Subject: Slit valve for our 200 mm wafer tool

Hello,

We build a wafer deposition tool and need an air-driven slit valve between two of its vacuum chambers. It opens and shuts for every wafer, day and night. We would take about 400 a year. This is an upper-middle product: cleanliness comes before price, but we do compare prices.

The slit is round-ended, 222 mm wide and 32 mm high, and must be fully clear when open. Its centre can lie 125 to 140 mm inside the mounting face. The pocket there may be 310 mm wide and 32 mm thick, with one broad side removable. We will bore the wall and cut the seat to your drawing. The wall has eight M6 threads in two rows 38 mm apart, at 35 and 98 mm either side of centre, and two 5 mm dowels 170 mm apart. All eight screws must be reachable from outside.

Outside the wall you have 300 mm of depth, 270 mm of width and 70 mm along the wafer's path, hose fittings included. Mass: 7 kg at most.

The chambers run down to 1e-8 mbar, with traces of WF6 and NF3. Nothing greased or sliding may sit on the vacuum side. Shut, the valve must stand 1 bar from either side; we equalise before opening. The surroundings are at 5 to 60 °C.

Air is 4.5 to 6 bar through two 6 mm hoses. A stroke should take less than 1 s without slamming. If the air fails, the gate must stay where it was, open or shut. We need separate 24 V contacts for "open" and "shut" on a round receptacle with six pins and earth. "Shut" must mean that the seal is pressed, not that the gate rests on a wafer.

The gate seal wears. We want to change it from inside the chamber, with the actuator left in place.

We know you as a precision machining and vacuum welding shop. We won't fund casting dies, and your two clean-room fitters should be able to build it by hand.

Regards,
Chamber engineering

## Design

**What the brief comes down to**

- Side load when shut: the slit's area is about 6,880 mm², so 1 bar gives about 700 N, from either side. It is static, because the chambers are equalised before the gate moves.
- Closing force must come from 4.5 bar, and the parts must survive 6 bar.
- The 32 mm pocket and the 70 mm of outside thickness rule the layout.

**1. A stepped gate that shuts in one straight push**

A flat gate pressed sideways over the slit needs a second motion, in a pocket with little depth to spare. Pressure from behind would also push it off its seat with 700 N. I use a stepped gate instead. One seal loop runs along the front edge of a 5 mm blade, turns in a U at each end, and returns along a shoulder 33 mm further back. The whole loop is loaded by the push along the stroke. Pressure across the gate then acts mostly sideways. With the runs 6 mm apart in height, 1 bar from the stepped side still pushes the gate back with 0.1 MPa × 6 × 270 mm, or about 160 N.

The gate is 280 mm wide and 11 mm thick, in aluminium 6061. Its seat faces lie about 116.5 and 149.5 mm inside the mounting face. The stroke is 42 mm, which leaves about 9 mm between the open gate and the slit.

**2. Two rods, sealed by welded bellows**

A sliding shaft seal would put grease and rubbing next to the vacuum, so each rod gets an edge-welded bellows. Eighty folds share the 42 mm, 0.53 mm each.

One central rod would let the gate turn and would take the whole side load. Two 16 mm rods, 120 mm apart, take 350 N each. At the bush mouth that is 350 N × 199 mm / 400 mm³, or about 175 MPa. The rods are 17-4PH, which yields near 1,000 MPa. Each runs in one long phosphor bronze bush on the air side.

The bellows have 0.5 mm to the rod inside and 1 mm to their tube outside. If they sag, they touch on the air side first.

**3. An oblong cylinder**

The closing side needs about 2,000 mm². A round bore of that area is about 52 mm across; with 4 mm walls, covers and cable saddles it would pass 70 mm in thickness. Two small cylinders would double the seals and could pull unevenly. One oblong bore, 42 × 60 mm, fits a 50 mm body.

Less the 12 mm shaft, the area is 2,030 mm²: 910 N at 4.5 bar and 1,220 N at 6 bar. The seal takes about 740 N of this for its squeeze, or 1.3 N/mm over about 580 mm.

The piston floats on its shaft, and a pinned lug joins the shaft to the yoke across the rods, so small errors of line do not load the piston.

**4. Squeeze set by a stop**

The piston stops on the cylinder cap. The shaft is turned in the lug by its flats until the seal meets the seat 0.5 mm before that stop, then locked with a nut. Higher air pressure cannot crush the seal further.

**5. Staying put without air**

A sprung pin drops behind the piston nut's head when shut and into a groove of the shaft when open. Air on the side that drives away from that end lifts the pin. The spring's 14 N over the 14 mm head needs 0.9 bar; with friction I expect about 1.2 bar.

**6. Signals that mean something**

Ramps on the yoke's end press one roller switch at each end of travel. The shut roller finishes on a ramp and trips about 0.3 mm before the stop, when the seal is already squeezed 0.2 mm. The switch bar can be set 1.5 mm either way.

**7. A gate that comes off from inside**

Two tongues enter sockets in the rod sleeves, where spring clips catch them. One M8 screw per rod then clamps each tongue, its tip in a keep 0.5 mm deep. One turn back is 1.25 mm, so the gate pulls free. The tongues can shift a few tenths sideways, so the seat centres the gate before the screws are tightened.

**8. Mounting and air**

The bonnet, 14 × 210 × 50 mm, takes the customer's screws and dowels. Round each 29 mm rod opening it carries two O-rings of 2 mm cord in 1.5 mm grooves, one to the wall and one to the bellows flange. Bays in the body give a key room at the four inner screws. A 1 mm throttle in each port meters the air; a stroke fills 0.09 litre of cylinder.

**Making 400 a year without casting dies**

- Body: milled from 6061 plate, airways gun-drilled, hard anodised, seal tracks polished. Airways must be straight, with their open ends plugged.
- Bonnet, cap, piston, yoke, port and connector plates: milled 6061, with corner radii and stock drill sizes.
- Gate: laser-cut blank, stress-relieved, then milled; the step is open from one side.
- Gate seal: FKM, compression moulded on the gate, with a bead that tapers along the pull.
- Bellows: stamped 17-4PH rings, edge-welded and aged. Sleeves, end rings and flanges are turned 316L; sleeves and rings have thin weld lips.
- Rods and shaft: turned and ground 17-4PH. Piston nut and lock pins: turned from the same steel.
- Bushes and gland: turned phosphor bronze.
- Lug: sawn from 304 flat bar, the switch bar from 6061. Coupling bolt: turned 316L. Lock springs: coiled 304 wire. Gate pads: turned PEEK. Covers, lock plates and clips: laser-cut sheet, the clips then formed.
- Bought: O-rings, guide tape, screws, lock nut, washers, dowels, circlips, elbows, switches, receptacle and cable saddles.

**Order of assembly**

1. Plug the airways, press in the dowels, bond the bushes, fit the gland and its circlip.
2. Build shaft, piston, nut, cap and shut lock on the bench; slide them in from the front.
3. Fit the open lock, lock nut and lug.
4. Weld and leak test each bellows unit, then slide it in.
5. Fit the bonnet with its O-rings, then the gate, which keys the rods so that no screw twists a bellows. Then tighten the eight bonnet screws.
6. Fit yoke, coupling bolt and rod screws.
7. Fit switches, receptacle and wiring, then port plate, elbows and covers.
8. With the upper cover off, set squeeze and switches on a master seat; cycle and leak test. Take the gate off for delivery; it goes back on from inside the chamber.

**Check against the brief**

- Slit 32 × 222 mm clear: met, with 9 mm to spare when open. Centre within 125 to 140 mm: met, at about 133.5 mm.
- Pocket 310 × 32 mm: met; gate 280 mm wide, bellows 27 mm across.
- Outside room: met; 264 mm deep, 240 mm wide over bonnet and elbows, 62 mm thick over saddles and screw heads.
- Mass 7 kg: met, at 5.5 kg.
- Wall pattern and key access: met; the 44 mm bays take a key's 28 mm arm.
- Nothing greased or sliding in vacuum: met in layout; all guides are on the air side.
- 1 bar either way: rod strength met; sleeve welds still to be worked out, tightness to be tested.
- 1e-8 mbar, process gases, 5 to 60 °C and round-the-clock life: to be tested.
- Stroke under 1 s: about 0.7 s expected, to be tested. Slamming: not ruled out; the speed at the uncushioned stops must be measured.
- Stays put without air: met when open (8 mm pin in a 9 mm groove). When shut, to be tested at 4.5 bar, because the lock drops only in the last 0.15 mm of the stroke; the seal then keeps about 0.3 mm of squeeze.
- Separate signals: met, on four of the receptacle's six pins. Earth: missed; the receptacle has the pin, but the model has no lead from it. Before release a lead must join it to the body, on a spot kept free of anodising. Its screw there and its way beside the four signal leads, long enough to solder the receptacle off its plate, have still to be worked out. No "shut" signal on a wafer: missed by estimate. The seal needs 300 N at the trip point, and a 0.725 mm wafer under its front run adds 200 × 1.6 × 0.725 / 0.6, or 390 N; 910 N can do both. A wafer sensor must be added and tested.
- Seal change from inside: met, through the pocket's removable side; the gate is replaced with its seal.
- Price: not costed; the seal's mould and the bellows' stamping tool count too.
- Hand assembly: hours not yet worked out.

**Weak spots still open**

- The seal is estimated to need 890 N for a squeeze of 0.6 mm, against 910 N at 4.5 bar, which leaves only 20 N for friction. I therefore set 0.5 mm at the lug (the model's notes still say 0.6 mm): in proportion the seal needs about 740 N, which leaves 170 N. More friction than that would still keep the piston off its stop and the shut lock from dropping. This is the first thing to test. A bar from the stepped side takes 160 N of the same margin, so a softer bead or larger bore must be worked out. The price is about 0.3 mm of squeeze without air instead of 0.4, so tightness has to be proved at that.
- The runs are 33 mm apart and the slit is 32 mm high, so the chamber's rear seat is a lip only 1 mm thick. It needs care in machining and cleaning. The seat drawing isn't made yet, and the buyer must agree to the lip.
- A full bar can bend the rods about 1.4 mm sideways and rub the seal. Towards the stepped side, two PEEK pads meet the wall before metal does.
- After an air failure, air must return first to the side that it left, or the piston loads the lock pin before it lifts. Whether the tool's controls can do so is still to be asked.

design.py (build123d, millimetres) builds the pieces and their assembly, and ends with product, the parts list, where each made piece names the folder of its shop programs. Its other words: bodies: what moves as one, the first standing still; joins: how the copies of a body hold; joints: a tree, each at 0 in the pose drawn; after: joints that move first; holds_by: the pair that keeps a setting, or hand, or load; flexible: thin and springy; stops: copies that meet at the end of a range; followers: pushed along until they touch; springs: their two ends; order: each copy with the way it comes from, and how far; show: about six seconds of the product at work; along: threaded on before the wire is fixed; part_of: the larger machine; in_place: wound, tied or threaded where it sits; yearly: how many are made in a year; spec: the ratings, loads, sizes and flows of such a product; harnesses: wires and cables with their ends, holds and runs, cut to length; tolerances: datums, sizes and fits that matter, by piece. Part 1 of 2:

FILE: design.py
"""Pneumatic slit valve insert. The gate shuts toward -x; x = 0 is the joint of bonnet and body."""
from math import cos, radians, sin

from build123d import *


STROKE = 42  # clears a slit of 32 x 222
PLAY, CHAMFER, LEAD_L = 0.04, 0.5, 1.7  # running or bonded fit, lead-in of fits, lead-in of O-rings
RING_W, REAM_STOCK = 2, 0.2  # groove for a 1.5 cord; left for small reamers
PITCH = {2: 0.4, 3: 0.5, 5: 0.8, 6: 1, 8: 1.25}
CORE = {2: 1.6, 3: 2.5, 5: 4.2, 6: 5, 8: 6.8}
CLEAR = {2: 2.4, 3: 3.4, 5: 5.5, 6: 6.6}

# Body
BODY_L, BODY_W, BODY_T, BODY_R, EDGE = 250, 180, 50, 3, 1
WINDOW_X0, WINDOW_X1, WINDOW_W, WINDOW_R = 118, 238, 160, 12
RELIEF_Y, RELIEF_W, RELIEF_L, RELIEF_DEPTH = 35, 12, 44, 11.5  # room for the chamber's screws
BAY_X0, BAY_X1, BAY_Y, BAY_R = 18, 28, 48, 6  # each relief widens for the swing of a key
ROD_Y, ROD_D = 60, 16
BUSH_D, BUSH_X, BUSH_RIM_D, BUSH_RIM_T, GREASE_D, GREASE_W = 20, 56, 24, 2, 17, 6
TUBE_HOLE, VENT_D, VENT_X = 33, 4, 39  # the bellows breathe round their tubes to the side ports
DOWEL_D, DOWEL_L, DOWEL_Y, DOWEL_OUT, DOWEL_DEPTH, DOWEL_SLIP = 5, 14, 85, 6, 9, 0.03

# Oblong cylinder: 2030 mm2 on the closing side give 910 N at 4.5 bar and 1220 N at 6
BORE, OBLONG, MOUTH_D, MOUTH_L = 42, 18, 44, 26
CAP_L, CAP_D, CAP_RIM_D, CAP_RIM_T, CAP_GROOVE_D, CAP_GROOVE_X, CAP_GROOVE_W = 24, 43.8, 45.8, 1.5, 40.8, 19.5, 2.65
CAP_SEAT_D, CAP_SEAT, CAP_LEAD_D, CAP_LEAD_L, CAP_VENT_W = 46, 1.55, 44.9, 0.8, 10
CAP_RECESS_D, CAP_FLOOR, CAP_FLAT_L, PULL_Y, PULL_THREAD = 17, 1.7, 18, -18, 8
PISTON_L, LAND_D, CHANNEL_W, FRONT_CHANNEL, REAR_CHANNEL, HUB_D = 18, 41.4, 30, 2, 3, 10
PISTON_GROOVE_D, PISTON_GROOVE_X, PISTON_GROOVE_W = 36.8, 4, 4.15
BAND_D, BAND_X, BAND_W, BAND_T, BAND_GAP = 38.9, 9.7, 4, 1.5, 2
FLOOR_X, HUB_X0, HUB_X1 = CAP_L + PISTON_L + STROKE, CAP_L + FRONT_CHANNEL, CAP_L + PISTON_L - REAR_CHANNEL
THROAT_D, THROAT_X, GLAND_D, GLAND_X, GLAND_L, GLAND_NOSE_D, GLAND_NOSE_L, GLAND_HOLE = 20, 100, 18, 102, 13, 16, 6.5, 16.5
GLAND_GROOVE_D, GLAND_GROOVE_Z, SHAFT_SEAL_D, SHAFT_SEAL_Z, SHAFT_SEAL_W = 15.6, 2.5, 15.1, 7, 2.65
GLAND_CLIP_D, GLAND_CLIP_W, GLAND_CLIP_X = 15.2, 1.1, WINDOW_X0 + 0.2
GLAND_CORE, RUN_OUT = 17.5, 1  # the seat's reamer stops short of the shoulder
AIR_D, AIR_DX, AIR_Z, AIR_Y, PLUG_L, PLUG_THREAD = 3.5, 8.5, 13, -37, 6, 9
SCALLOP_D, SCALLOP_W, SCALLOP_Y = 25, 3, -26  # lets the opening air into the cylinder

# Piston shaft: it turns in the piston, so that its flats can set the gate
SHAFT_D, SHAFT_X, FLATS_X, STUD_X, STUD_L, NECK_D, NECK_W = 12, 14, 123.5, 130, 20, 6.2, 2.65
JOURNAL_D, JOURNAL_PLAY, JOURNAL_GROOVE_D, JOURNAL_GROOVE_X, FLATS_D, FLATS_AF = 9.8, 0.1, 7.6, 32, 11, 9
NUT_X, NUT_HEAD_D, NUT_HEAD_L, NUT_RAMP, NUT_THREAD, NUT_KEY = 2.2, 16, 4, 3, 14, 5

# End locks: a spring drops each pin into its catch, and the air that drives away from that end lifts it
LOCK_D, LOCK_NOSE_D, LOCK_HEAD_L, LOCK_LIFT, LOCK_GROOVE_D, LOCK_POCKET_D, LOCK_POCKET = 14, 8, 4.5, 2.5, 11.35, 5, 10
LOCK_H, LOCK_TIP = 17, 0.2  # plate and tip of the pin, above the floor of the catch
CATCH_D, CATCH_W, OPEN_LOCK_X, LASH = 8, 9, 94, 0.15
SHUT_LOCK_X = NUT_X + NUT_HEAD_L + LASH + LOCK_NOSE_D / 2
SHUT_LOCK_Y, OPEN_LOCK_Z = SHAFT_D / 2 + LOCK_H, CATCH_D / 2 + LOCK_H
LOCK_L, LOCK_DEPTH, SPRING_L = LOCK_H - LOCK_TIP - LOCK_LIFT, LOCK_HEAD_L + LOCK_LIFT, LOCK_POCKET + LOCK_LIFT
LOCK_RIDE = (SHAFT_D - PLAY - CATCH_D) / 2 - LOCK_TIP  # lift of the open lock while it rests on the shaft
FEED_D, FEED_R, SPRING_D, SPRING_WIRE, SPRING_COILS, SPRING_FREE = 3, 4.6, 4.5, 0.6, 11, 18
LOCK_PLATE_L, LOCK_PLATE_W, LOCK_PLATE_T, LOCK_PLATE_R, LOCK_SCREW_R, LOCK_VENT_D = 28, 13, 2, 4, 10.5, 2.5
LOCK_BAY_X, LOCK_BAY_W, LOCK_BAY_R = 86, 30, 5.5

# Bonnet
BONNET_T, BONNET_W = 14, 210
NOTCH_Y, NOTCH_Z, NOTCH_R, NOTCH_DEPTH = 91, 8, 5.5, 6
MOUNT_Y, ROW_Z, BONNET_SCREW_DY, BONNET_SINK_D, BONNET_SINK = 98, 19, 15, 9.5, 5.5
PASS_D, SEAL_ID, SEAL_GROOVE_W, SEAL_GROOVE_DEPTH = 29, 31, 2.7, 1.5

# Bellows unit: the folds go on at the same pitch into a tube in the body, 0.53 of stroke each
BELLOWS_D, BELLOWS_ID, BELLOWS_X, FOLD_PITCH, FOLDS = 27, 17, -63, 1.4, 80
FLANGE_D, FLANGE_T, TUBE_D, END_RING_L, LIP_T, LIP_NECK_D, LIP_GROOVE = 40, 4, 32, 4, 0.8, 24, 1.1
SLEEVE_D, SLEEVE_L, NOSE_D, NOSE_L, CLAMP_Z, CLAMP_L, CLAMP_SINK = 26, 21, 19, 4, 8.5, 8, 8.6
SOCKET_W, SOCKET_R, SOCKET_L, SOCKET_PLAY, ROD_SEAT = 15.5, 2.75, 14, 0.06, 4  # the tongue can shift 0.5 each way between the flats
BELLOWS_L, NOSE_X = FOLDS * FOLD_PITCH, BELLOWS_X - SLEEVE_L
END_RING_X = BELLOWS_X + BELLOWS_L
FLANGE_L = FLANGE_T + END_RING_X + END_RING_L
CLIP_T, CLIP_W, CLIP_R, CLIP_WINDOW = 0.3, 18, 1.2, 11.6
CLIP_LEG = [(0, 9), (-6.5, 5), (-11, 7.1)]  # heel, waist and tip when free; the gate spreads each leg 0.25 in its groove

# Gate, from the face of its shoulder
GATE_X, GATE_W, GATE_T, BLADE_T, STEP = -128, 280, 11, 5, 33
ROOT_Y, ROOT_R, TIP_Y, TIP_R = 132, 5, 101, 14
EAR_L, HIP_X, HIP_Y, BACK_X, BACK_Y = 12, 36, 110, 41, 76
TONGUE_W, TONGUE_R, KEEP_W, KEEP_DEPTH = 10, 3, 8, 0.5  # one turn lifts a gate screw out of its keep
DETENT_L, DETENT_W, DETENT_DEPTH = 22, 2, 0.25  # grooves under the clips
PAD_D, PAD_X, PAD_SEAT, PAD_PROUD, PAD_TIGHT, PAD_VENT_D = 12, 9, 7, 0.8, 0.05, 2
TONGUE_X, KEEP_X = NOSE_X + SOCKET_L - GATE_X, NOSE_X + CLAMP_Z - GATE_X
DETENT_X = NOSE_X - CLIP_T / 2 + CLIP_LEG[1][0] - GATE_X
# The bead stands 3 high; 890 N squeeze the straight runs 0.6 (1.6 N/mm) and the flanks 0.4 (1 N/mm)
BEAD_W, BEAD_H, BEAD_R, BEAD_Z, BEAD_TURN_Y = 4.2, 3.6, 0.55, 3, 134.5

# Yoke and coupling
YOKE_X, YOKE_L, YOKE_W, YOKE_T, LOBE_L, RAMP_L, RAMP_H, RAMP_R = 155, 20, 136, 26, 12, 3, 1.5, 8.5
LUG_L, LUG_W, LUG_T, LUG_EYE, LUG_THREAD = 34, 16, 12, 26, 14
SLOT_W, SLOT_H, SLOT_R, SPACER_T = 26, 16, 4.5, 1.6
BOLT_D, BOLT_L, BOLT_HEAD_D, BOLT_HEAD_T, CIRCLIP_D, CIRCLIP_W = 8, 30, 12, 2.5, 6, 0.8
CIRCLIP_Z = YOKE_T + 0.3
BOLT_X = YOKE_X + YOKE_L / 2
ROD_X = BELLOWS_X - ROD_SEAT
ROD_L, ROD_THREAD = YOKE_X - ROD_X, 12

# Switch bar behind the two side screws, and its position switches
SWITCH_L, SWITCH_H, SWITCH_T, SWITCH_FOOT, SWITCH_HOLE_DX = 20, 10, 6.4, 2.5, 4.75  # case and holes after DIN 41635 form B
ROLLER_D, PLUNGER_L, PLUNGER_DX, PLUNGE = 4, 3, -2.75, 2
# A switch trips at 0.6. The shut roller ends on the ramp, so it trips 0.3 before the stop, with the seal already squeezed 0.3
LOBE_PRESS, SHUT_PRESS = 1, 0.74
SHUT_ROLLER_X, OPEN_ROLLER_X = YOKE_X + RAMP_L - 1, YOKE_X + LOBE_L - RAMP_L + STROKE - 1
SHUT_SWITCH_X, OPEN_SWITCH_X = SHUT_ROLLER_X - PLUNGER_DX, OPEN_ROLLER_X + PLUNGER_DX
BAR_X, BAR_L, BAR_W, BAR_T, TIE_X, TIE_D, TIE_Y = 176, 70, 6, 10, 180, 8, 5.5
BAR_SCREW_X, BAR_SCREW_DX, BAR_SINK_D, BAR_SINK = 160, 12.5, 12, 5.5
SETTING = 1.5  # slots under the side screws let the bar be set so far either way, along the stroke only

# Port plate
PORT_X, PORT_L, PORT_H, PORT_T, PORT_DX = 73, 64, 37, 12, 15.5
PIPE_D, PIPE_PITCH, PIPE_CORE, PIPE_THREAD, PIPE_DEPTH = 9.73, 0.907, 8.8, 8, 10  # R1/8
PORT_SCREW_DX, PORT_SCREW_Z, PORT_SINK_D, PORT_SINK = 23, 14, 6.5, 2.5
THROTTLE_D = 1  # meters the air for a stroke of about 0.7 s
STUD_H, ELBOW_H, ELBOW_ARM = 10, 26, 17.5  # push-in elbow, R1/8 to 6 mm hose
RECESS_L, RECESS_W, RECESS_SLANT, RECESS_DEPTH, WELL_W, WELL_DEPTH = 26.5, 10, 26, 1.15, 6.5, 5  # from each port to its airway

# Connector plate and receptacle
PLATE_X, PLATE_L, PLATE_H, PLATE_T, PLATE_R, CABLE_HOLE = 221, 38, 47, 10, 2, 20
PLATE_SCREW_DX, PLATE_SCREW_Z, EAR_Z, EAR_T, PIN_CIRCLE = 15, 20, 16, 5, 9

# Covers
COVER_X0, COVER_X1, COVER_W, COVER_T, COVER_R, COVER_HOLE = 32, 249, 176, 1, 2, 3.8
AXIS_Z = BODY_T / 2 + COVER_T + 1.65

SIDES = (-1, 1)
RODS = [(s * ROD_Y, 0) for s in SIDES]
MOUNT_HOLES = [(s * y, t * ROW_Z) for y in (RELIEF_Y, MOUNT_Y) for s in SIDES for t in SIDES]
BONNET_SCREWS = [(y + s * BONNET_SCREW_DY, t * ROW_Z) for y, _ in RODS for s in SIDES for t in SIDES]
COVER_SCREWS = [(x, s * 78) for x in (49, 239) for s in SIDES]
PORTS = [(s * PORT_DX, 0) for s in SIDES]  # close, open
PORT_SCREWS = [(s * PORT_SCREW_DX, t * PORT_SCREW_Z) for s in SIDES for t in SIDES]
RECESSES = [(PORT_X + s * (PORT_DX - RECESS_L / 2 * cos(radians(RECESS_SLANT))), -s * RECESS_L / 2 * sin(radians(RECESS_SLANT))) for s in SIDES]
PLATE_SCREWS = [(s * PLATE_SCREW_DX, t * PLATE_SCREW_Z) for s in SIDES for t in SIDES]
EARS = [(0, s * EAR_Z) for s in SIDES]
PINS = [(p.position.X, p.position.Y) for p in PolarLocations(PIN_CIRCLE / 2, 6)] + [(0, 0)]
SIDE_SCREWS = [(PORT_X + x, z) for x, z in PORT_SCREWS] + [(PLATE_X + x, z) for x, z in PLATE_SCREWS]
BAR_SCREWS = [(BAR_SCREW_X + s * BAR_SCREW_DX, 0) for s in SIDES]
SWITCH_SCREWS = [(x + s * SWITCH_HOLE_DX - BAR_X, 0) for x in (SHUT_SWITCH_X, OPEN_SWITCH_X) for s in SIDES]
DOWELS = [(s * DOWEL_Y, 0) for s in SIDES]
LOCK_SCREWS = [(s * LOCK_SCREW_R, 0) for s in SIDES]
SHUT_LOCK = Plane((SHUT_LOCK_X, SHUT_LOCK_Y, 0), x_dir=(0, 0, 1), z_dir=(0, 1, 0)).location
OPEN_LOCK = Plane((OPEN_LOCK_X, 0, OPEN_LOCK_Z), x_dir=(0, 1, 0), z_dir=(0, 0, 1)).location
SIDE_THREAD, COVER_THREAD, BONNET_THREAD = 7.5, 8.5, 13
# Closing airway, opening airway in three, and bellows vents, as mouth, direction, diameter, depth and plug thread
DRILLINGS = [
    ((PORT_X + AIR_DX, -BODY_W / 2, AIR_Z), (0, 1, 0), AIR_D, (BODY_W - BORE) / 2, None),
    ((PORT_X - AIR_DX, -BODY_W / 2, -AIR_Z), (0, 1, 0), AIR_D, BODY_W / 2 + AIR_Y + 3, None),
    ((PORT_X - AIR_DX, AIR_Y, -BODY_T / 2), (0, 0, 1), CORE[5], BODY_T / 2 + 3, 5),
    ((0, AIR_Y, 0), (1, 0, 0), CORE[5], PORT_X - AIR_DX + 3, 5),
    *[((VENT_X, s * BODY_W / 2, 0), (0, -s, 0), VENT_D, (BODY_W - TUBE_HOLE) / 2 - ROD_Y + 2, None) for s in SIDES],
]

# Outlines as x, y and corner radius
BLADE_HALF = [(-STEP, -TIP_Y, TIP_R), (0, -ROOT_Y, ROOT_R)]
GATE_HALF = BLADE_HALF + [
    (0, -GATE_W / 2, 0), (EAR_L, -GATE_W / 2, 0), (HIP_X, -HIP_Y, 0), (BACK_X, -BACK_Y, 0),
    (BACK_X, -ROD_Y - TONGUE_W / 2, TONGUE_R), (TONGUE_X, -ROD_Y - TONGUE_W / 2, 1),
    (TONGUE_X, -ROD_Y + TONGUE_W / 2, 1), (BACK_X, -ROD_Y + TONGUE_W / 2, TONGUE_R)]
YOKE_HALF = [(x - YOKE_L / 2, drop - YOKE_W / 2, r) for x, drop, r in (
    (0, RAMP_H, 0), (RAMP_L, 0, 0), (LOBE_L - RAMP_L, 0, 0), (LOBE_L, RAMP_H, RAMP_R), (YOKE_L, RAMP_H, 0))]
RELIEF_Y0, RELIEF_Y1 = RELIEF_Y - RELIEF_W / 2, RELIEF_Y + RELIEF_W / 2
RELIEF = [(-RELIEF_W, RELIEF_Y0, 0), (RELIEF_L, RELIEF_Y0, BAY_R), (RELIEF_L, BAY_Y, BAY_R),
          (BAY_X1, BAY_Y, BAY_R), (BAY_X0, RELIEF_Y1, 0), (-RELIEF_W, RELIEF_Y1, 0)]
RELIEFS = [RELIEF, [(x, -y, r) for x, y, r in reversed(RELIEF)]]
LOCK_BAY = [(x, s * LOCK_BAY_W / 2, LOCK_BAY_R) for x, s in ((LOCK_BAY_X, -1), (STUD_X, -1), (STUD_X, 1), (LOCK_BAY_X, 1))]
COVER_HALF = [(COVER_X0, -RELIEF_Y0, COVER_R), (RELIEF_L, -RELIEF_Y0, BAY_R), (RELIEF_L, -BAY_Y, BAY_R),  # notches
              (COVER_X0, -BAY_Y, COVER_R), (COVER_X0, -COVER_W / 2, COVER_R), (COVER_X1, -COVER_W / 2, COVER_R)]

ROD_R, SHAFT_R = (ROD_D - PLAY) / 2, (SHAFT_D - PLAY) / 2
SHAFT_L, BUSH_L = STUD_X + STUD_L - SHAFT_X, WINDOW_X0 - BUSH_X
CATCH_X = OPEN_LOCK_X - STROKE - CATCH_W / 2
ON_BASE = (Align.CENTER, Align.CENTER, Align.MIN)
HANGING = (Align.CENTER, Align.CENTER, Align.MAX)


def both_halves(half):
    return half + [(x, -y, *rest) for x, y, *rest in reversed(half)]


def outline(corners):
    with BuildSketch(mode=Mode.PRIVATE) as sketch:
        Polygon(*[(x, y) for x, y, _ in corners], align=None)
        for x, y, r in corners:
            if r:
                fillet(sketch.vertices().sort_by_distance((x, y, 0))[0], r)
    return sketch.sketch


def turned(*section):
    with BuildPart(mode=Mode.PRIVATE) as part:
        with BuildSketch(Plane.XZ):
            Polygon(*section, align=None)
        revolve(axis=Axis.Z)
    return part.part


def groove(d, z, width):
    add(turned((d / 2, z), (d, z), (d, z + width), (d / 2, z + width)), mode=Mode.SUBTRACT)


def drilled_depth(d, thread):
    return thread + 2 * PITCH[d]


def tapped(d, thread):
    CounterBoreHole(CORE[d] / 2, d / 2, thread, drilled_depth(d, thread))


def oblong(d, x, length, taper=0, mode=Mode.ADD):
    with BuildSketch(Plane.YZ.offset(x), mode=Mode.PRIVATE) as section:
        SlotCenterToCenter(OBLONG, d)
    extrude(section.sketch, length, taper=taper, mode=mode)


def oblong_groove(d, x, width):
    with BuildSketch(Plane.YZ.offset(x), mode=Mode.PRIVATE) as section:
        SlotCenterToCenter(OBLONG, BODY_T)
        SlotCenterToCenter(OBLONG, d, mode=Mode.SUBTRACT)
    extrude(section.sketch, width, mode=Mode.SUBTRACT)


def lock_seat(place):
    with Locations(place):
        CounterBoreHole(LOCK_NOSE_D / 2, LOCK_D / 2, LOCK_DEPTH, LOCK_H)
        with Locations((FEED_R, 0)):
            Hole(FEED_D / 2, LOCK_H)  # leads the cylinder's air under the pin's head
        with Locations(*LOCK_SCREWS):
            tapped(3, SIDE_THREAD)


def make_body():
    front = Plane((0, 0, 0), x_dir=(0, -1, 0), z_dir=(-1, 0, 0))
    side = Plane.XZ.offset(BODY_W / 2)
    broad = [Plane((0, 0, s * BODY_T / 2), x_dir=(1, 0, 0), z_dir=(0, 0, s)) for s in SIDES]
    with BuildPart() as body:
        Box(BODY_L, BODY_W, BODY_T, align=(Align.MIN, Align.CENTER, Align.CENTER))
        fillet(body.edges().filter_by(Axis.Z).group_by(Axis.X)[-1], BODY_R)
        chamfer([e for e in body.edges().filter_by(Plane.XY) if e.center().X > 0], EDGE)
        with BuildSketch(), Locations(((WINDOW_X0 + WINDOW_X1) / 2, 0)):
            RectangleRounded(WINDOW_X1 - WINDOW_X0, WINDOW_W, WINDOW_R)
        extrude(amount=BODY_T, both=True, mode=Mode.SUBTRACT)
        with BuildSketch(*broad):
            add([outline(corners) for corners in RELIEFS])
        extrude(amount=-RELIEF_DEPTH, mode=Mode.SUBTRACT)
        with Locations(*broad), Locations(*COVER_SCREWS):
            tapped(3, COVER_THREAD)
        for d, depth in ((CAP_SEAT_D, CAP_SEAT), (MOUTH_D, MOUTH_L), (BORE, FLOOR_X)):
            oblong(d, 0, depth, mode=Mode.SUBTRACT)
        oblong(CAP_LEAD_D, CAP_SEAT, CAP_LEAD_L, 30, Mode.SUBTRACT)
        oblong(MOUTH_D, MOUTH_L, 2 * LEAD_L, 30, Mode.SUBTRACT)
        Box(CAP_SEAT, ROD_Y, CAP_VENT_W, align=(Align.MIN, Align.MIN, Align.CENTER), mode=Mode.SUBTRACT)  # vents the shut lock
        with BuildSketch(Plane.XY.offset(OPEN_LOCK_Z)):
            add(outline(LOCK_BAY))
        extrude(amount=BODY_T, mode=Mode.SUBTRACT)
        lock_seat(OPEN_LOCK)
        with Locations(front):
            CounterBoreHole(GLAND_HOLE / 2, GLAND_CORE / 2, GLAND_X + GLAND_L, WINDOW_X0 + 1)
            Hole(GLAND_D / 2, GLAND_X + GLAND_L - RUN_OUT)
            Hole(THROAT_D / 2, THROAT_X)
            with Locations((0, 0, -THROAT_X)):
                Cone(GLAND_D / 2, THROAT_D / 2, LEAD_L, align=HANGING, mode=Mode.SUBTRACT)
            with Locations((-SCALLOP_Y, 0, -MOUTH_L)):
                Cylinder(SCALLOP_D / 2, SCALLOP_W, align=ON_BASE, mode=Mode.SUBTRACT)
            with Locations(*RODS):
                CounterBoreHole(BUSH_D / 2, TUBE_HOLE / 2, BUSH_X, WINDOW_X0 + 2)
            with Locations(*DOWELS):
                CounterBoreHole((DOWEL_D - REAM_STOCK) / 2, DOWEL_D / 2, DOWEL_DEPTH, DOWEL_DEPTH + 1)
            with Locations(*BONNET_SCREWS):
                tapped(5, BONNET_THREAD)
        for width, depth in ((RECESS_W, RECESS_DEPTH), (WELL_W, WELL_DEPTH)):
            with BuildSketch(side), Locations(*RECESSES):
                SlotCenterToCenter(RECESS_L, width, RECESS_SLANT)
            extrude(amount=-depth, mode=Mode.SUBTRACT)
        with Locations(side):
            with Locations(*SIDE_SCREWS):
                tapped(3, SIDE_THREAD)
            with Locations(*BAR_SCREWS):
                Hole(BAR_SINK_D / 2, BAR_SINK)
            with Locations((PLATE_X, 0)):
                Hole(CABLE_HOLE / 2, BODY_W / 2)
        with BuildSketch(side), Locations(*BAR_SCREWS):
            SlotCenterToCenter(2 * SETTING, CLEAR[5])
        extrude(amount=-BODY_W / 2, mode=Mode.SUBTRACT)
        for mouth, way, d, depth, plug in DRILLINGS:
            with Locations(Plane(mouth, z_dir=-Vector(way))):
                Hole(d / 2, depth)
                if plug:
                    Hole(plug / 2, PLUG_THREAD)
    return body.part


def make_bonnet():
    faces = [Plane.YZ.offset(-FLANGE_T - SEAL_GROOVE_DEPTH), Plane.YZ.offset(-BONNET_T)]
    with BuildPart() as bonnet:
        Box(BONNET_T, BONNET_W, BODY_T, align=(Align.MAX, Align.CENTER, Align.CENTER))
        chamfer(bonnet.edges().filter_by(Axis.X), EDGE)
        with BuildSketch(Plane.YZ), GridLocations(BONNET_W, BODY_T, 2, 2):
            RectangleRounded(BONNET_W - 2 * NOTCH_Y, BODY_T - 2 * NOTCH_Z, NOTCH_R)
        extrude(amount=-NOTCH_DEPTH, mode=Mode.SUBTRACT)
        with Locations(Plane.YZ):
            with Locations(*RODS):
                CounterBoreHole(PASS_D / 2, FLANGE_D / 2, FLANGE_T)
            with Locations(*MOUNT_HOLES):
                Hole(CLEAR[6] / 2)
            with Locations(*DOWELS):
                Hole((DOWEL_D + DOWEL_SLIP) / 2)  # takes the body's dowel from behind and the chamber's from the front
        with Locations(-faces[1]), Locations(*BONNET_SCREWS):
            CounterBoreHole(CLEAR[5] / 2, BONNET_SINK_D / 2, BONNET_SINK)
        with BuildSketch(*faces), Locations(*RODS):
            Circle(SEAL_ID / 2 + SEAL_GROOVE_W)
            Circle(SEAL_ID / 2, mode=Mode.SUBTRACT)
        extrude(amount=SEAL_GROOVE_DEPTH, mode=Mode.SUBTRACT)
    return bonnet.part


def make_gate():
    with BuildPart() as gate:
        extrude(outline(both_halves(GATE_HALF)), GATE_T / 2, both=True)
        with Locations((0, 0, GATE_T / 2 - BLADE_T)):
            Box(2 * STEP, GATE_W, GATE_T, align=(Align.MAX, Align.CENTER, Align.MAX), mode=Mode.SUBTRACT)
        with Locations((KEEP_X, 0, GATE_T / 2)):
            Box(KEEP_W, GATE_W, 2 * KEEP_DEPTH, mode=Mode.SUBTRACT)
        with BuildSketch(*[Plane.XY.offset(s * GATE_T / 2) for s in SIDES]), Locations(*[(DETENT_X, y) for y, _ in RODS]):
            SlotOverall(DETENT_L, DETENT_W, rotation=90)
        extrude(amount=DETENT_DEPTH, both=True, mode=Mode.SUBTRACT)
        with Locations(*[(PAD_X, y, -GATE_T / 2) for y, _ in RODS]):
            Hole(PAD_D / 2, PAD_SEAT)
    return gate.part


def make_gate_pad():
    """Meets the slit's wall before any metal does, when 1 bar pushes the gate that way."""
    with BuildPart() as pad:
        Cylinder((PAD_D + PAD_TIGHT) / 2, PAD_SEAT + PAD_PROUD, align=ON_BASE)
        chamfer(pad.edges().filter_by(GeomType.CIRCLE), CHAMFER)
        Hole(PAD_VENT_D / 2)
    return pad.part


def make_gate_seal():
    """One loop for a round-ended slit 200 low (32 x 222): round the blade, a U at each end, back along the shoulder."""
    with BuildPart() as seal:
        with BuildLine(Plane.XY.offset(BEAD_Z)) as path:
            Polyline(*[(x, y) for x, y, _ in both_halves([(0, -BEAD_TURN_Y, 0)] + BLADE_HALF[::-1])])
        edge = path.wire()
        for x, y, r in both_halves(BLADE_HALF):
            edge = edge.fillet_2d(r, [edge.vertices().sort_by_distance((x, y, BEAD_Z))[0]])
        with BuildSketch(Plane.XZ.offset(BEAD_TURN_Y), mode=Mode.PRIVATE) as bead:
            Polygon((0, BEAD_Z - BEAD_W / 2), (0, BEAD_Z + BEAD_W / 2), (-BEAD_H, BEAD_Z), align=None)
            fillet(bead.vertices().sort_by(Axis.X)[0], BEAD_R)
        sweep(bead.sketch, edge)
        turn = revolve(bead.sketch.faces(), Axis((0, -BEAD_TURN_Y, 0), (1, 0, 0)), 180)
        mirror(turn, Plane.XZ)
        extrude(bead.sketch.moved(Pos(0, 0, -2 * BEAD_Z)), 2 * BEAD_TURN_Y, dir=(0, 1, 0))
    return seal.part


def make_gate_clip():
    with BuildPart() as clip:
        with BuildSketch(Plane.XZ):
            with BuildLine():
                FilletPolyline(*both_halves(CLIP_LEG[::-1]), radius=CLIP_R + CLIP_T / 2)
            trace(line_width=CLIP_T)
        extrude(amount=CLIP_W / 2, both=True)
        Box(2 * CLIP_T, CLIP_WINDOW, CLIP_WINDOW, mode=Mode.SUBTRACT)
    return clip.part


def make_rod_sleeve():
    with BuildPart() as sleeve:
        add(turned((0, 0), (NOSE_D / 2, 0), (SLEEVE_D / 2, NOSE_L), (SLEEVE_D / 2, SLEEVE_L), (0, SLEEVE_L)))
        groove(LIP_NECK_D, SLEEVE_L - LIP_T - LIP_GROOVE, LIP_GROOVE)  # leaves the weld lip
        with BuildSketch():
            RectangleRounded(GATE_T + SOCKET_PLAY, SOCKET_W, SOCKET_R)
        extrude(amount=SOCKET_L, mode=Mode.SUBTRACT)
        with Locations((0, 0, SLEEVE_L)):
            Cylinder(BELLOWS_D / 2, LIP_T, align=HANGING)
            Hole(ROD_D / 2, ROD_SEAT)
        with Locations(*[Plane((s * SLEEVE_D / 2, 0, CLAMP_Z), z_dir=(s, 0, 0)) for s in SIDES]):
            CounterSinkHole(8 / 2, CLAMP_SINK / 2, SLEEVE_D / 2, 90)
    return sleeve.part


def make_gate_rod():
    with BuildPart() as rod:
        Cylinder(ROD_R, ROD_L, align=ON_BASE)
        chamfer(rod.edges().filter_by(GeomType.CIRCLE), CHAMFER)
        with Locations((0, 0, ROD_L)):
            tapped(6, ROD_THREAD)
    return rod.part


def make_bellows():
    with BuildPart() as bellows:
        Cylinder(BELLOWS_D / 2, BELLOWS_L, align=ON_BASE)  # envelope of the welded folds
        Hole(BELLOWS_ID / 2)
    return bellows.part


def make_bellows_flange():
    with BuildPart() as flange:
        Cylinder(FLANGE_D / 2 - 0.1, FLANGE_T, align=ON_BASE)
        Cylinder(TUBE_D / 2, FLANGE_L, align=ON_BASE)
        Hole(PASS_D / 2)  # the folds lean on the rod, on the air side, before they can reach this wall
    return flange.part


def make_bellows_ring():
    with BuildPart() as ring:
        Cylinder(BELLOWS_D / 2, LIP_T, align=ON_BASE)
        with Locations((0, 0, LIP_T)):
            Cylinder((PASS_D - PLAY) / 2, END_RING_L - LIP_T, align=ON_BASE)
        groove(LIP_NECK_D, LIP_T, LIP_GROOVE)  # leaves the weld lip
        Hole(BELLOWS_ID / 2)
    return ring.part


def make_bush():
    with BuildPart() as bush:
        Cylinder((BUSH_D - PLAY) / 2, BUSH_L, align=ON_BASE)
        chamfer(bush.edges().sort_by(Axis.Z)[-1], CHAMFER)
        Cylinder(BUSH_RIM_D / 2, BUSH_RIM_T, align=HANGING)
        Hole(ROD_D / 2)
        with Locations((0, 0, BUSH_L / 2)):
            Cylinder(GREASE_D / 2, GREASE_W, mode=Mode.SUBTRACT)
    return bush.part


def make_gland():
    with BuildPart() as gland:
        Cylinder((GLAND_D - PLAY) / 2, GLAND_L - 2 * RUN_OUT, align=ON_BASE)
        Cylinder(GLAND_CORE / 2 - PLAY, GLAND_L, align=ON_BASE)
        Cylinder(GLAND_NOSE_D / 2, GLAND_L + GLAND_NOSE_L, align=ON_BASE)
        groove(GLAND_GROOVE_D, GLAND_GROOVE_Z, RING_W)
        groove(GLAND_CLIP_D, GLAND_CLIP_X - GLAND_X, GLAND_CLIP_W)
        Hole(SHAFT_D / 2)
        with Locations((0, 0, SHAFT_SEAL_Z)):
            Cylinder(SHAFT_SEAL_D / 2, SHAFT_SEAL_W, align=ON_BASE, mode=Mode.SUBTRACT)
    return gland.part


def make_cylinder_cap():
    with BuildPart() as cap:
        oblong(CAP_D, 0, CAP_L)
        oblong(CAP_RIM_D, 0, CAP_RIM_T)
        oblong_groove(CAP_GROOVE_D, CAP_GROOVE_X, CAP_GROOVE_W)
        with Locations((0, SHUT_LOCK_Y)):
            Box(CAP_FLAT_L, BODY_T, BODY_T, align=(Align.MIN, Align.MIN, Align.CENTER), mode=Mode.SUBTRACT)
        with Locations(Plane.YZ.offset(CAP_L)):
            Hole(CAP_RECESS_D / 2, CAP_L - CAP_FLOOR)
        lock_seat(SHUT_LOCK)
        with Locations(Plane((0, PULL_Y, 0), z_dir=(-1, 0, 0))):
            tapped(5, PULL_THREAD)  # for pulling the cap
    return cap.part


def make_piston():
    with BuildPart() as piston:
        oblong(LAND_D, 0, PISTON_L)
        oblong_groove(PISTON_GROOVE_D, PISTON_GROOVE_X, PISTON_GROOVE_W)
        oblong_groove(BAND_D, BAND_X, PISTON_GROOVE_W)
        for x, depth in ((0, FRONT_CHANNEL), (PISTON_L, REAR_CHANNEL)):
            with Locations((x, 0)):
                Box(2 * depth, BODY_W, CHANNEL_W, mode=Mode.SUBTRACT)  # air passes between the two stop ribs
        with Locations(Plane.YZ.offset(PISTON_L - REAR_CHANNEL)):
            CounterSinkHole(HUB_D / 2, (HUB_D + CHAMFER) / 2, PISTON_L, 90)
    return piston.part


def make_piston_shaft():
    journal, run, flats, stud = (x - SHAFT_X for x in (HUB_X0, HUB_X1 + JOURNAL_PLAY, FLATS_X, STUD_X))
    with BuildPart() as shaft:
        Cylinder(8 / 2, SHAFT_L, align=ON_BASE)
        chamfer(shaft.edges().filter_by(GeomType.CIRCLE), 1)
        add(turned((0, journal), (JOURNAL_D / 2, journal), (JOURNAL_D / 2, run), (SHAFT_R, run), (SHAFT_R, flats - LEAD_L),
                   (FLATS_D / 2, flats), (FLATS_D / 2, stud), (0, stud)))
        groove(NECK_D, journal - NECK_W, NECK_W)
        groove(JOURNAL_GROOVE_D, JOURNAL_GROOVE_X - SHAFT_X, RING_W)
        groove(CATCH_D, CATCH_X - SHAFT_X, CATCH_W)
        groove(NECK_D, stud, NECK_W)
        with Locations((0, 0, flats)), GridLocations(0, FLATS_AF + SHAFT_D, 1, 2):
            Box(SHAFT_D, SHAFT_D, STUD_L, align=ON_BASE, mode=Mode.SUBTRACT)
    return shaft.part


def make_piston_nut():
    """Its head is the catch of the shut lock."""
    length = HUB_X0 - NUT_X
    with BuildPart() as nut:
        add(turned((0, 0), (SHAFT_D / 2, 0), (NUT_HEAD_D / 2, NUT_RAMP), (NUT_HEAD_D / 2, NUT_HEAD_L),
                   (SHAFT_D / 2, NUT_HEAD_L), (SHAFT_D / 2, length), (0, length)))
        with Locations((0, 0, length)):
            tapped(8, NUT_THREAD)
        hex_socket(NUT_KEY, length, length)
    return nut.part


def make_lock_pin():
    with BuildPart() as pin:
        Cylinder((LOCK_NOSE_D - PLAY) / 2, LOCK_L, align=HANGING)
        chamfer(pin.edges().sort_by(Axis.Z)[0], CHAMFER / 2)
        Cylinder((LOCK_D - PLAY) / 2, LOCK_HEAD_L, align=HANGING)
        groove(LOCK_GROOVE_D, -(LOCK_HEAD_L + RING_W) / 2, RING_W)
        Hole(LOCK_POCKET_D / 2, LOCK_POCKET)
    return pin.part


def make_lock_spring(length):
    with BuildPart() as spring:
        Cylinder(SPRING_D / 2, length, align=ON_BASE)
        Hole(SPRING_D / 2 - SPRING_WIRE)
    return spring.part


def make_lock_plate():
    with BuildPart() as plate:
        with BuildSketch():
            RectangleRounded(LOCK_PLATE_L, LOCK_PLATE_W, LOCK_PLATE_R)
        extrude(amount=LOCK_PLATE_T)
        Hole(LOCK_VENT_D / 2)
        with Locations(*LOCK_SCREWS):
            Hole(CLEAR[3] / 2)
    return plate.part


def make_lug():
    with BuildPart() as lug:
        Box(LUG_L, LUG_W, LUG_T, align=(Align.MIN, Align.CENTER, Align.CENTER))
        with Locations((LUG_EYE, 0)):
            Hole(BOLT_D / 2)
        with Locations(-Plane.YZ):
            tapped(8, LUG_THREAD)
    return lug.part


def make_coupling_bolt():
    with BuildPart() as bolt:
        Cylinder((BOLT_D - PLAY) / 2, BOLT_L, align=HANGING)
        chamfer(bolt.edges().sort_by(Axis.Z)[0], CHAMFER)
        Cylinder(BOLT_HEAD_D / 2, BOLT_HEAD_T, align=ON_BASE)
        groove(CIRCLIP_D, -CIRCLIP_Z - CIRCLIP_W, CIRCLIP_W)
    return bolt.part


def make_yoke():
    with BuildPart() as yoke:
        extrude(outline(both_halves(YOKE_HALF)), YOKE_T / 2, both=True)
        with BuildSketch(Plane.YZ):
            RectangleRounded(SLOT_W, SLOT_H, SLOT_R)
        extrude(amount=YOKE_L, both=True, mode=Mode.SUBTRACT)
        Hole(BOLT_D / 2)
        with Locations(Plane.YZ), Locations(*RODS):
            Hole(CLEAR[6] / 2)
    return yoke.part


def make_switch_bar():
    with BuildPart() as bar:
        Box(BAR_L, BAR_W, BAR_T)
        with Locations(*SWITCH_SCREWS):
            Hole(2 / 2)
        with Locations(Plane.XZ), Locations(*[(x - BAR_X, z) for x, z in BAR_SCREWS]):
            Hole(5 / 2)
        with Locations(*[(TIE_X - BAR_X, s * TIE_Y) for s in SIDES]):
            Hole(TIE_D / 2, BAR_T)  # waist for a cable tie
    return bar.part


def make_port_plate():
    with BuildPart() as plate:
        Box(PORT_L, PORT_H, PORT_T, align=ON_BASE)
        with Locations((0, 0, PORT_T)):
            with Locations(*PORTS):
                CounterBoreHole(PIPE_CORE / 2, PIPE_D / 2, PIPE_THREAD, PIPE_DEPTH)
                Hole(THROTTLE_D / 2)
            with Locations(*PORT_SCREWS):
                CounterBoreHole(CLEAR[3] / 2, PORT_SINK_D / 2, PORT_SINK)
    return plate.part


def make_connector_plate():
    with BuildPart() as plate:
        with BuildSketch():
            RectangleRounded(PLATE_L, PLATE_H, PLATE_R)
        extrude(amount=PLATE_T)
        Hole(CABLE_HOLE / 2)
        with Locations(*PLATE_SCREWS):
            Hole(CLEAR[3] / 2)
        with Locations(*EARS):
            Hole(3 / 2)
    return plate.part


def make_cover():
    with BuildPart() as cover:
        extrude(outline(both_halves(COVER_HALF)), COVER_T)
        with Locations(*COVER_SCREWS):
            Hole(COVER_HOLE / 2)
    return cover.part


# Bought parts

def hex_socket(af, top, depth):
    with BuildSketch(Plane.XY.offset(top), mode=Mode.PRIVATE) as socket:
        RegularPolygon(af / 2, 6, major_radius=False)
    extrude(socket.sketch, -depth, mode=Mode.SUBTRACT)


def make_cap_screw(d, length):
    head, key = {2: (3.8, 1.5), 5: (8.5, 4), 6: (10, 5)}[d]
    with BuildPart() as screw:
        Cylinder(head / 2, d, align=ON_BASE)
        chamfer(screw.edges().sort_by(Axis.Z)[-1], d / 12)
        Cylinder(d / 2, length, align=HANGING)
        hex_socket(key, d, 0.55 * d)
    return screw.part


def make_pan_screw(length):
    with BuildPart() as screw:
        Cylinder(5.6 / 2, 2.4, align=ON_BASE)
        fillet(screw.edges().sort_by(Axis.Z)[-1], 1.2)
        Cylinder(3 / 2, length, align=HANGING)
        with Locations((0, 0, 2.4)), PolarLocations(0, 2, angular_range=180):
            Box(3, 0.7, 2.8, mode=Mode.SUBTRACT)
    return screw.part


def make_button_screw():
    with BuildPart() as screw:
        Cylinder(5.7 / 2, 1.65, align=ON_BASE)
        fillet(screw.edges().sort_by(Axis.Z)[-1], 1.4)
        Cylinder(3 / 2, 8, align=HANGING)
        hex_socket(2, 1.65, 1)
    return screw.part


def make_set_screw(d, length):
    with BuildPart() as screw:
        Cylinder(d / 2, length, align=HANGING)
        chamfer(screw.edges().sort_by(Axis.Z)[0], 0.6)
        hex_socket(d / 2, 0, 0.4 * length)
    return screw.part


def make_lock_nut():
    with BuildPart() as nut:
        with BuildSketch():
            RegularPolygon(13 / 2, 6, major_radius=False)
        extrude(amount=4)
        Hole(8 / 2)
    return nut.part


def make_spacer_ring():
    with BuildPart() as ring:
        Cylinder(16 / 2, SPACER_T, align=ON_BASE)
        Hole(8.4 / 2)
    return ring.part


def make_circlip(d, outer, thick, gap):
    with BuildPart() as clip:
        Cylinder(outer / 2, thick, align=ON_BASE)
        Hole(d / 2)
        with Locations((outer / 2, 0)):
            Box(outer, gap, 3 * thick, mode=Mode.SUBTRACT)
    return clip.part


def make_dowel():
    with BuildPart() as dowel:
        Cylinder(DOWEL_D / 2, DOWEL_L, align=ON_BASE)
        chamfer(dowel.edges().filter_by(GeomType.CIRCLE), CHAMFER)
    return dowel.part


def make_o_ring(bore, cord):
    with BuildPart() as ring:
        Torus((bore + cord) / 2, cord / 2)
    return ring.part


def make_oblong_ring(length, bore, cord):
    with BuildPart() as ring:
        with BuildSketch(mode=Mode.PRIVATE) as path:
            SlotCenterToCenter(length, bore + cord)
        with BuildSketch(Plane.YZ.offset(-length / 2)), Locations(((bore + cord) / 2, 0)):
            Circle(cord / 2)
        sweep(path=path.sketch.wire())
    return ring.part


def make_guide_band():
    with BuildPart() as band:
        oblong(BAND_D + 2 * BAND_T, 0, BAND_W)
        oblong(BAND_D, 0, BAND_W, mode=Mode.SUBTRACT)
        Box(BAND_W, BORE, BAND_GAP, align=(Align.MIN, Align.MIN, Align.CENTER), mode=Mode.SUBTRACT)
    return band.part


def make_elbow_stud():
    with BuildPart() as stud:
        with BuildSketch(Plane.XY.offset(1)):
            RegularPolygon(14 / 2, 6, major_radius=False, rotation=15)
        extrude(amount=5)
        add(turned((0, -6), (PIPE_D / 2, -6), (PIPE_D / 2, 1), (6, 1), (6, STUD_H), (4, STUD_H), (4, STUD_H + 5), (4.5, STUD_H + 5), (4, STUD_H + 8), (0, STUD_H + 8)))
        Hole(5 / 2)
    return stud.part


def make_elbow():
    with BuildPart() as elbow:
        with Locations((0, 0, ELBOW_H)):
            Cylinder(5.8, ELBOW_H - STUD_H, align=HANGING)
            Sphere(5.8)
        with Locations(Plane((0, 0, ELBOW_H), z_dir=(0, 1, 0))):
            add(turned((0, 0), (5.5, 0), (5.5, 5), (6.8, 5), (6.8, ELBOW_ARM), (0, ELBOW_ARM)))
            Cylinder(6 / 2, ELBOW_ARM, align=ON_BASE, mode=Mode.SUBTRACT)
            with Locations((0, 0, ELBOW_ARM)):
                add(make_release_collar(), mode=Mode.SUBTRACT)
        add(make_elbow_stud(), mode=Mode.SUBTRACT)
        Hole(5 / 2, ELBOW_H + 2)
    return elbow.part


def make_release_collar():
    with BuildPart() as collar:
        add(turned((3, -6), (4.5, -6), (5, -4), (4.5, -4), (4.5, 1), (6.7, 1), (6.7, 3.5), (3, 3.5)))
        fillet(collar.edges().filter_by(GeomType.CIRCLE).group_by(SortBy.RADIUS)[-1], 0.6)
    return collar.part


def make_receptacle():
    with BuildPart() as receptacle:
        with BuildSketch():
            Circle(14.5)
            Polygon((11.5, -8.8), (11.5, 8.8), (3, EAR_Z + 2.6), (-3, EAR_Z + 2.6),
                    (-11.5, 8.8), (-11.5, -8.8), (-3, -EAR_Z - 2.6), (3, -EAR_Z - 2.6), align=None)
            with Locations(*EARS):
                Circle(4)
        extrude(amount=EAR_T)
        add(turned((0, -7), (9, -7), (9, 0), (12, 0), (12, 13), (10, 13), (10, 20), (7.5, 20), (7.5, 8), (0, 8)))
        for z in (7, 9, 11):
            groove(22.6, z, 1)  # coupling thread
        with Locations(*EARS):
            Hole(CLEAR[3] / 2)
        with Locations((0, 0, -PLATE_T)), Locations(*PINS):
            add(make_contact_pin(), mode=Mode.SUBTRACT)
    return receptacle.part


def make_contact_pin():
    with BuildPart() as pin:
        Cylinder(1.5 / 2, PLATE_T + 18, align=ON_BASE)
        fillet(pin.edges().sort_by(Axis.Z)[-1], 0.6)
        with Locations((0, 0, PLATE_T)):
            Cylinder(2.4 / 2, 6)
    return pin.part


def make_tie_saddle():
    with BuildPart() as saddle:
        with BuildSketch(Plane.XZ) as profile:
            Polygon((-11, 0), (11, 0), (10.5, 8), (4, 8), (2, 4.5), (-2, 4.5), (-4, 8), (-10.5, 8), align=None)
            fillet(profile.vertices().group_by(Axis.Y)[-1], 1)
        extrude(amount=7, both=True)
        with Locations((0, 0, 5.5)):
            Box(24, 5, 1.6, mode=Mode.SUBTRACT)
        with Locations((0, 0, 8)):
            CounterBoreHole(CLEAR[3] / 2, 7 / 2, 6.5)
    return saddle.part


def make_switch():
    with BuildPart() as switch:
        with Locations((0, SWITCH_H / 2 - SWITCH_FOOT)):
            Box(SWITCH_L, SWITCH_H, SWITCH_T)
        with GridLocations(2 * SWITCH_HOLE_DX, 0, 2, 1):
            Hole(CLEAR[2] / 2)
        with Locations((PLUNGER_DX, SWITCH_H - SWITCH_FOOT)):
            Box(ROLLER_D + 0.1, 10, 3.1, mode=Mode.SUBTRACT)
    return switch.part


def make_switch_plunger():
    with BuildPart() as plunger:
        Cylinder(ROLLER_D / 2, 3)
        Box(ROLLER_D, PLUNGER_L, 3, align=(Align.CENTER, Align.MAX, Align.CENTER))
    return plunger.part


# Places, with z counted from the plane of the rods

def point(x, y=0, z=0):
    return [x, y, z + AXIS_Z]


def at(x, y=0, z=0):
    return Pos(*point(x, y, z))


def along(x, y=0, z=0, way=1):
    return at(x, y, z) * Rot(0, 90 * way, 0)


def on_side(x, z=0, out=0):
    return at(x, -BODY_W / 2 - out, z) * Rot(90, 0, 0)


def outward(x, y, z):
    return at(x, y, z) * Rot(0 if z > 0 else 180, 0, 0)


SWITCH_Y, SWITCH_Z, ROLLER_Y = (BAR_W - WINDOW_W) / 2, (BAR_T + SWITCH_T) / 2, LOBE_PRESS - (YOKE_W + ROLLER_D) / 2
COVER_Z = BODY_T / 2 + COVER_T
ELBOWS = [on_side(PORT_X + x, 0, PORT_T) * Rot(0, 0, swivel) for (x, _), swivel in zip(PORTS, (13, 0))]
LOCKS = [(at(0) * SHUT_LOCK, 0), (at(0) * OPEN_LOCK, LOCK_RIDE)]  # place and lift

if __name__ == "__main__":
    vacuum_ring, plug, clamp = make_o_ring(30, 2), make_set_screw(5, PLUG_L), make_set_screw(8, CLAMP_L)
    plate_screw, cover_screw, plunger = make_pan_screw(16), make_button_screw(), make_switch_plunger()
    port_ring = make_oblong_ring(RECESS_L, RECESS_W - 3, 1.5)
    assembly = Compound(children=[
        at(0) * make_body(),  # Body-1
        *[along(-DOWEL_OUT, y) * make_dowel() for y, _ in DOWELS],  # Dowel
        at(0) * make_bonnet(),  # Bonnet-1
        *[along(BONNET_SINK - BONNET_T, y, z, -1) * make_cap_screw(5, 20) for y, z in BONNET_SCREWS],  # Bonnet screw
        *[along(-FLANGE_T - SEAL_GROOVE_DEPTH / 2, y) * vacuum_ring for y, _ in RODS],  # Flange O-ring
        *[along(SEAL_GROOVE_DEPTH - 1 - BONNET_T, y) * vacuum_ring for y, _ in RODS],  # Bonnet O-ring
        at(GATE_X) * make_gate(),  # Gate-1
        at(GATE_X) * make_gate_seal(),  # Gate seal-1
        *[at(GATE_X + PAD_X, y, -GATE_T / 2 - PAD_PROUD) * make_gate_pad() for y, _ in RODS],  # Gate pad
        *[at(NOSE_X - CLIP_T / 2, y) * make_gate_clip() for y, _ in RODS],  # Gate clip
        *[outward(NOSE_X + CLAMP_Z, y, GATE_T / 2 - KEEP_DEPTH + CLAMP_L) * clamp for y, _ in RODS],  # Gate screw
        *[outward(NOSE_X + CLAMP_Z, y, -GATE_T / 2 - CLAMP_L) * clamp for y, _ in RODS],  # Anvil screw
        *[along(NOSE_X, y) * make_rod_sleeve() for y, _ in RODS],  # Rod sleeve
        *[along(ROD_X, y) * make_gate_rod() for y, _ in RODS],  # Gate rod
        *[along(END_RING_X, y, way=-1) * make_bellows() for y, _ in RODS],  # Bellows
        *[along(END_RING_X, y) * make_bellows_ring() for y, _ in RODS],  # Bellows ring
        *[along(-FLANGE_T, y) * make_bellows_flange() for y, _ in RODS],  # Bellows flange
        *[along(BUSH_X, y) * make_bush() for y, _ in RODS],  # Bush
        along(GLAND_X) * make_gland(),  # Gland-1
        along(GLAND_X + GLAND_GROOVE_Z + RING_W / 2) * make_o_ring(15.5, 1.5),  # Gland O-ring-1
        along(GLAND_X + SHAFT_SEAL_Z + SHAFT_SEAL_W / 2) * make_o_ring(11.8, 1.8),  # Shaft O-ring-1
        along(GLAND_CLIP_X) * make_circlip(GLAND_CLIP_D, 19.6, 1, 2),  # Gland clip-1

        at(0) * make_cylinder_cap(),  # Cylinder cap-1
        at(CAP_GROOVE_X + CAP_GROOVE_W / 2) * Plane.YZ.location * make_oblong_ring(OBLONG, 40.5, 2),  # Cap O-ring-1
        at(CAP_L) * make_piston(),  # Piston-1
        at(CAP_L + PISTON_GROOVE_X + PISTON_GROOVE_W / 2) * Plane.YZ.location * make_oblong_ring(OBLONG, 36.5, 3),  # Piston O-ring-1
        at(CAP_L + BAND_X) * make_guide_band(),  # Guide band-1
        along(SHAFT_X) * make_piston_shaft(),  # Piston shaft-1
        along(JOURNAL_GROOVE_X + RING_W / 2) * make_o_ring(7.5, 1.5),  # Neck O-ring-1
        along(NUT_X) * make_piston_nut(),  # Piston nut-1
        *[place * Pos(0, 0, lift - LOCK_LIFT) * make_lock_pin() for place, lift in LOCKS],  # Lock pin
        *[place * Pos(0, 0, lift - LOCK_LIFT - LOCK_HEAD_L / 2) * make_o_ring(11.2, 1.5) for place, lift in LOCKS],  # Lock O-ring
        at(0) * SHUT_LOCK * Rot(180, 0, 0) * make_lock_spring(SPRING_L),  # Shut lock spring-1
        at(0) * OPEN_LOCK * Rot(180, 0, 0) * make_lock_spring(SPRING_L - LOCK_RIDE),  # Open lock spring-1
        *[place * make_lock_plate() for place, _ in LOCKS],  # Lock plate
        *[place * Pos(x, y, LOCK_PLATE_T) * cover_screw for place, _ in LOCKS for x, y in LOCK_SCREWS],  # Lock screw
        along(BOLT_X - LUG_EYE, way=-1) * make_lock_nut(),  # Lock nut-1
        at(BOLT_X - LUG_EYE) * make_lug(),  # Lug-1
        at(BOLT_X) * make_yoke(),  # Yoke-1
        *[along(YOKE_X + YOKE_L, y) * make_cap_screw(6, 30) for y, _ in RODS],  # Rod screw
        *[outward(BOLT_X, 0, s * LUG_T / 2) * make_spacer_ring() for s in SIDES],  # Spacer ring
        at(BOLT_X, 0, YOKE_T / 2) * make_coupling_bolt(),  # Coupling bolt-1
        outward(BOLT_X, 0, YOKE_T / 2 - CIRCLIP_Z) * make_circlip(CIRCLIP_D, 12, 0.7, 5.3),  # Circlip-1
        *[at(0) * Plane(mouth, z_dir=-Vector(way)).offset(-0.5).location * plug for mouth, way, _, _, thread in DRILLINGS if thread],  # Airway plug
        on_side(PORT_X) * make_port_plate(),  # Port plate-1
        *[on_side(x, z, -RECESS_DEPTH / 2) * Rot(0, 0, RECESS_SLANT) * port_ring for x, z in RECESSES],  # Port O-ring
        *[on_side(PORT_X + x, z, PORT_T - PORT_SINK) * plate_screw for x, z in PORT_SCREWS],  # Plate screw
        *[place * make_elbow_stud() for place in ELBOWS],  # Elbow stud
        *[place * make_elbow() for place in ELBOWS],  # Elbow
        *[place * Pos(0, ELBOW_ARM, ELBOW_H) * Rot(-90, 0, 0) * make_release_collar() for place in ELBOWS],  # Release collar
        at(BAR_X, SWITCH_Y) * make_switch_bar(),  # Switch bar-1
        *[on_side(x, z, -BAR_SINK) * make_cap_screw(5, 10) for x, z in BAR_SCREWS],  # Side screw
        at(SHUT_SWITCH_X, SWITCH_Y, SWITCH_Z) * make_switch(),  # Switch-1
        at(OPEN_SWITCH_X, SWITCH_Y, SWITCH_Z) * Rot(0, 180, 0) * make_switch(),  # Switch-2
        at(SHUT_ROLLER_X, ROLLER_Y - SHUT_PRESS, SWITCH_Z) * plunger,  # Switch plunger-1
        at(OPEN_ROLLER_X, ROLLER_Y, SWITCH_Z) * plunger,  # Switch plunger-2
        *[at(BAR_X + x, SWITCH_Y, BAR_T / 2 + SWITCH_T) * make_cap_screw(2, 12) for x, _ in SWITCH_SCREWS],  # Switch screw
        on_side(PLATE_X) * make_connector_plate(),  # Connector plate-1
        *[on_side(PLATE_X + x, z, PLATE_T) * plate_screw for x, z in PLATE_SCREWS],  # Plate screw
        on_side(PLATE_X, 0, PLATE_T) * make_receptacle(),  # Receptacle-1
        *[on_side(PLATE_X + x, z) * make_contact_pin() for x, z in PINS],  # Contact pin
        *[on_side(PLATE_X, z, PLATE_T + EAR_T) * make_pan_screw(12) for _, z in EARS],  # Receptacle screw
        *[outward(0, 0, s * BODY_T / 2) * make_cover() for s in SIDES],  # Cover
        *[at(x, y, COVER_Z) * make_tie_saddle() for x, y in COVER_SCREWS],  # Tie saddle
        *[outward(x, y, z) * cover_screw for z in (-COVER_Z, COVER_Z + 1.5) for x, y in COVER_SCREWS],  # Cover screw
    ])


def copies(name, last, first=1):
    return [f"{name}-{n}" for n in range(first, last + 1)]


def made(folder, material, finish, **more):
    return {"folder": folder, "material": material, "finish": finish, **more}


def fastener(name, finish="stainless steel"):
    return {"bought": name, "material": "stainless steel 316", "finish": finish}


def o_ring(size):
    return {"bought": f"ORING {size}", "material": "rubber FKM", "finish": "black rubber"}


def oblong_ring(size):
    return {**o_ring(size), "bought": f"O-ring {size}, laid round an oblong groove"}


def drawing(datums, *features):
    return {"general": "ISO 2768-mK", "datums": datums, "features": list(features)}


def fit(where, size, **more):
    return {"at": where, "size": size, **more}


def face(where, place, **more):
    return {"at": where, "place": place, **more}


def thread(male, d, start, end, pitch=None):
    return {"male": male, "d": d, "pitch": pitch or PITCH[d], "from": start, "to": end}


def put(names, way, travel):
    return {"put": names, "from": way, "travel": travel}
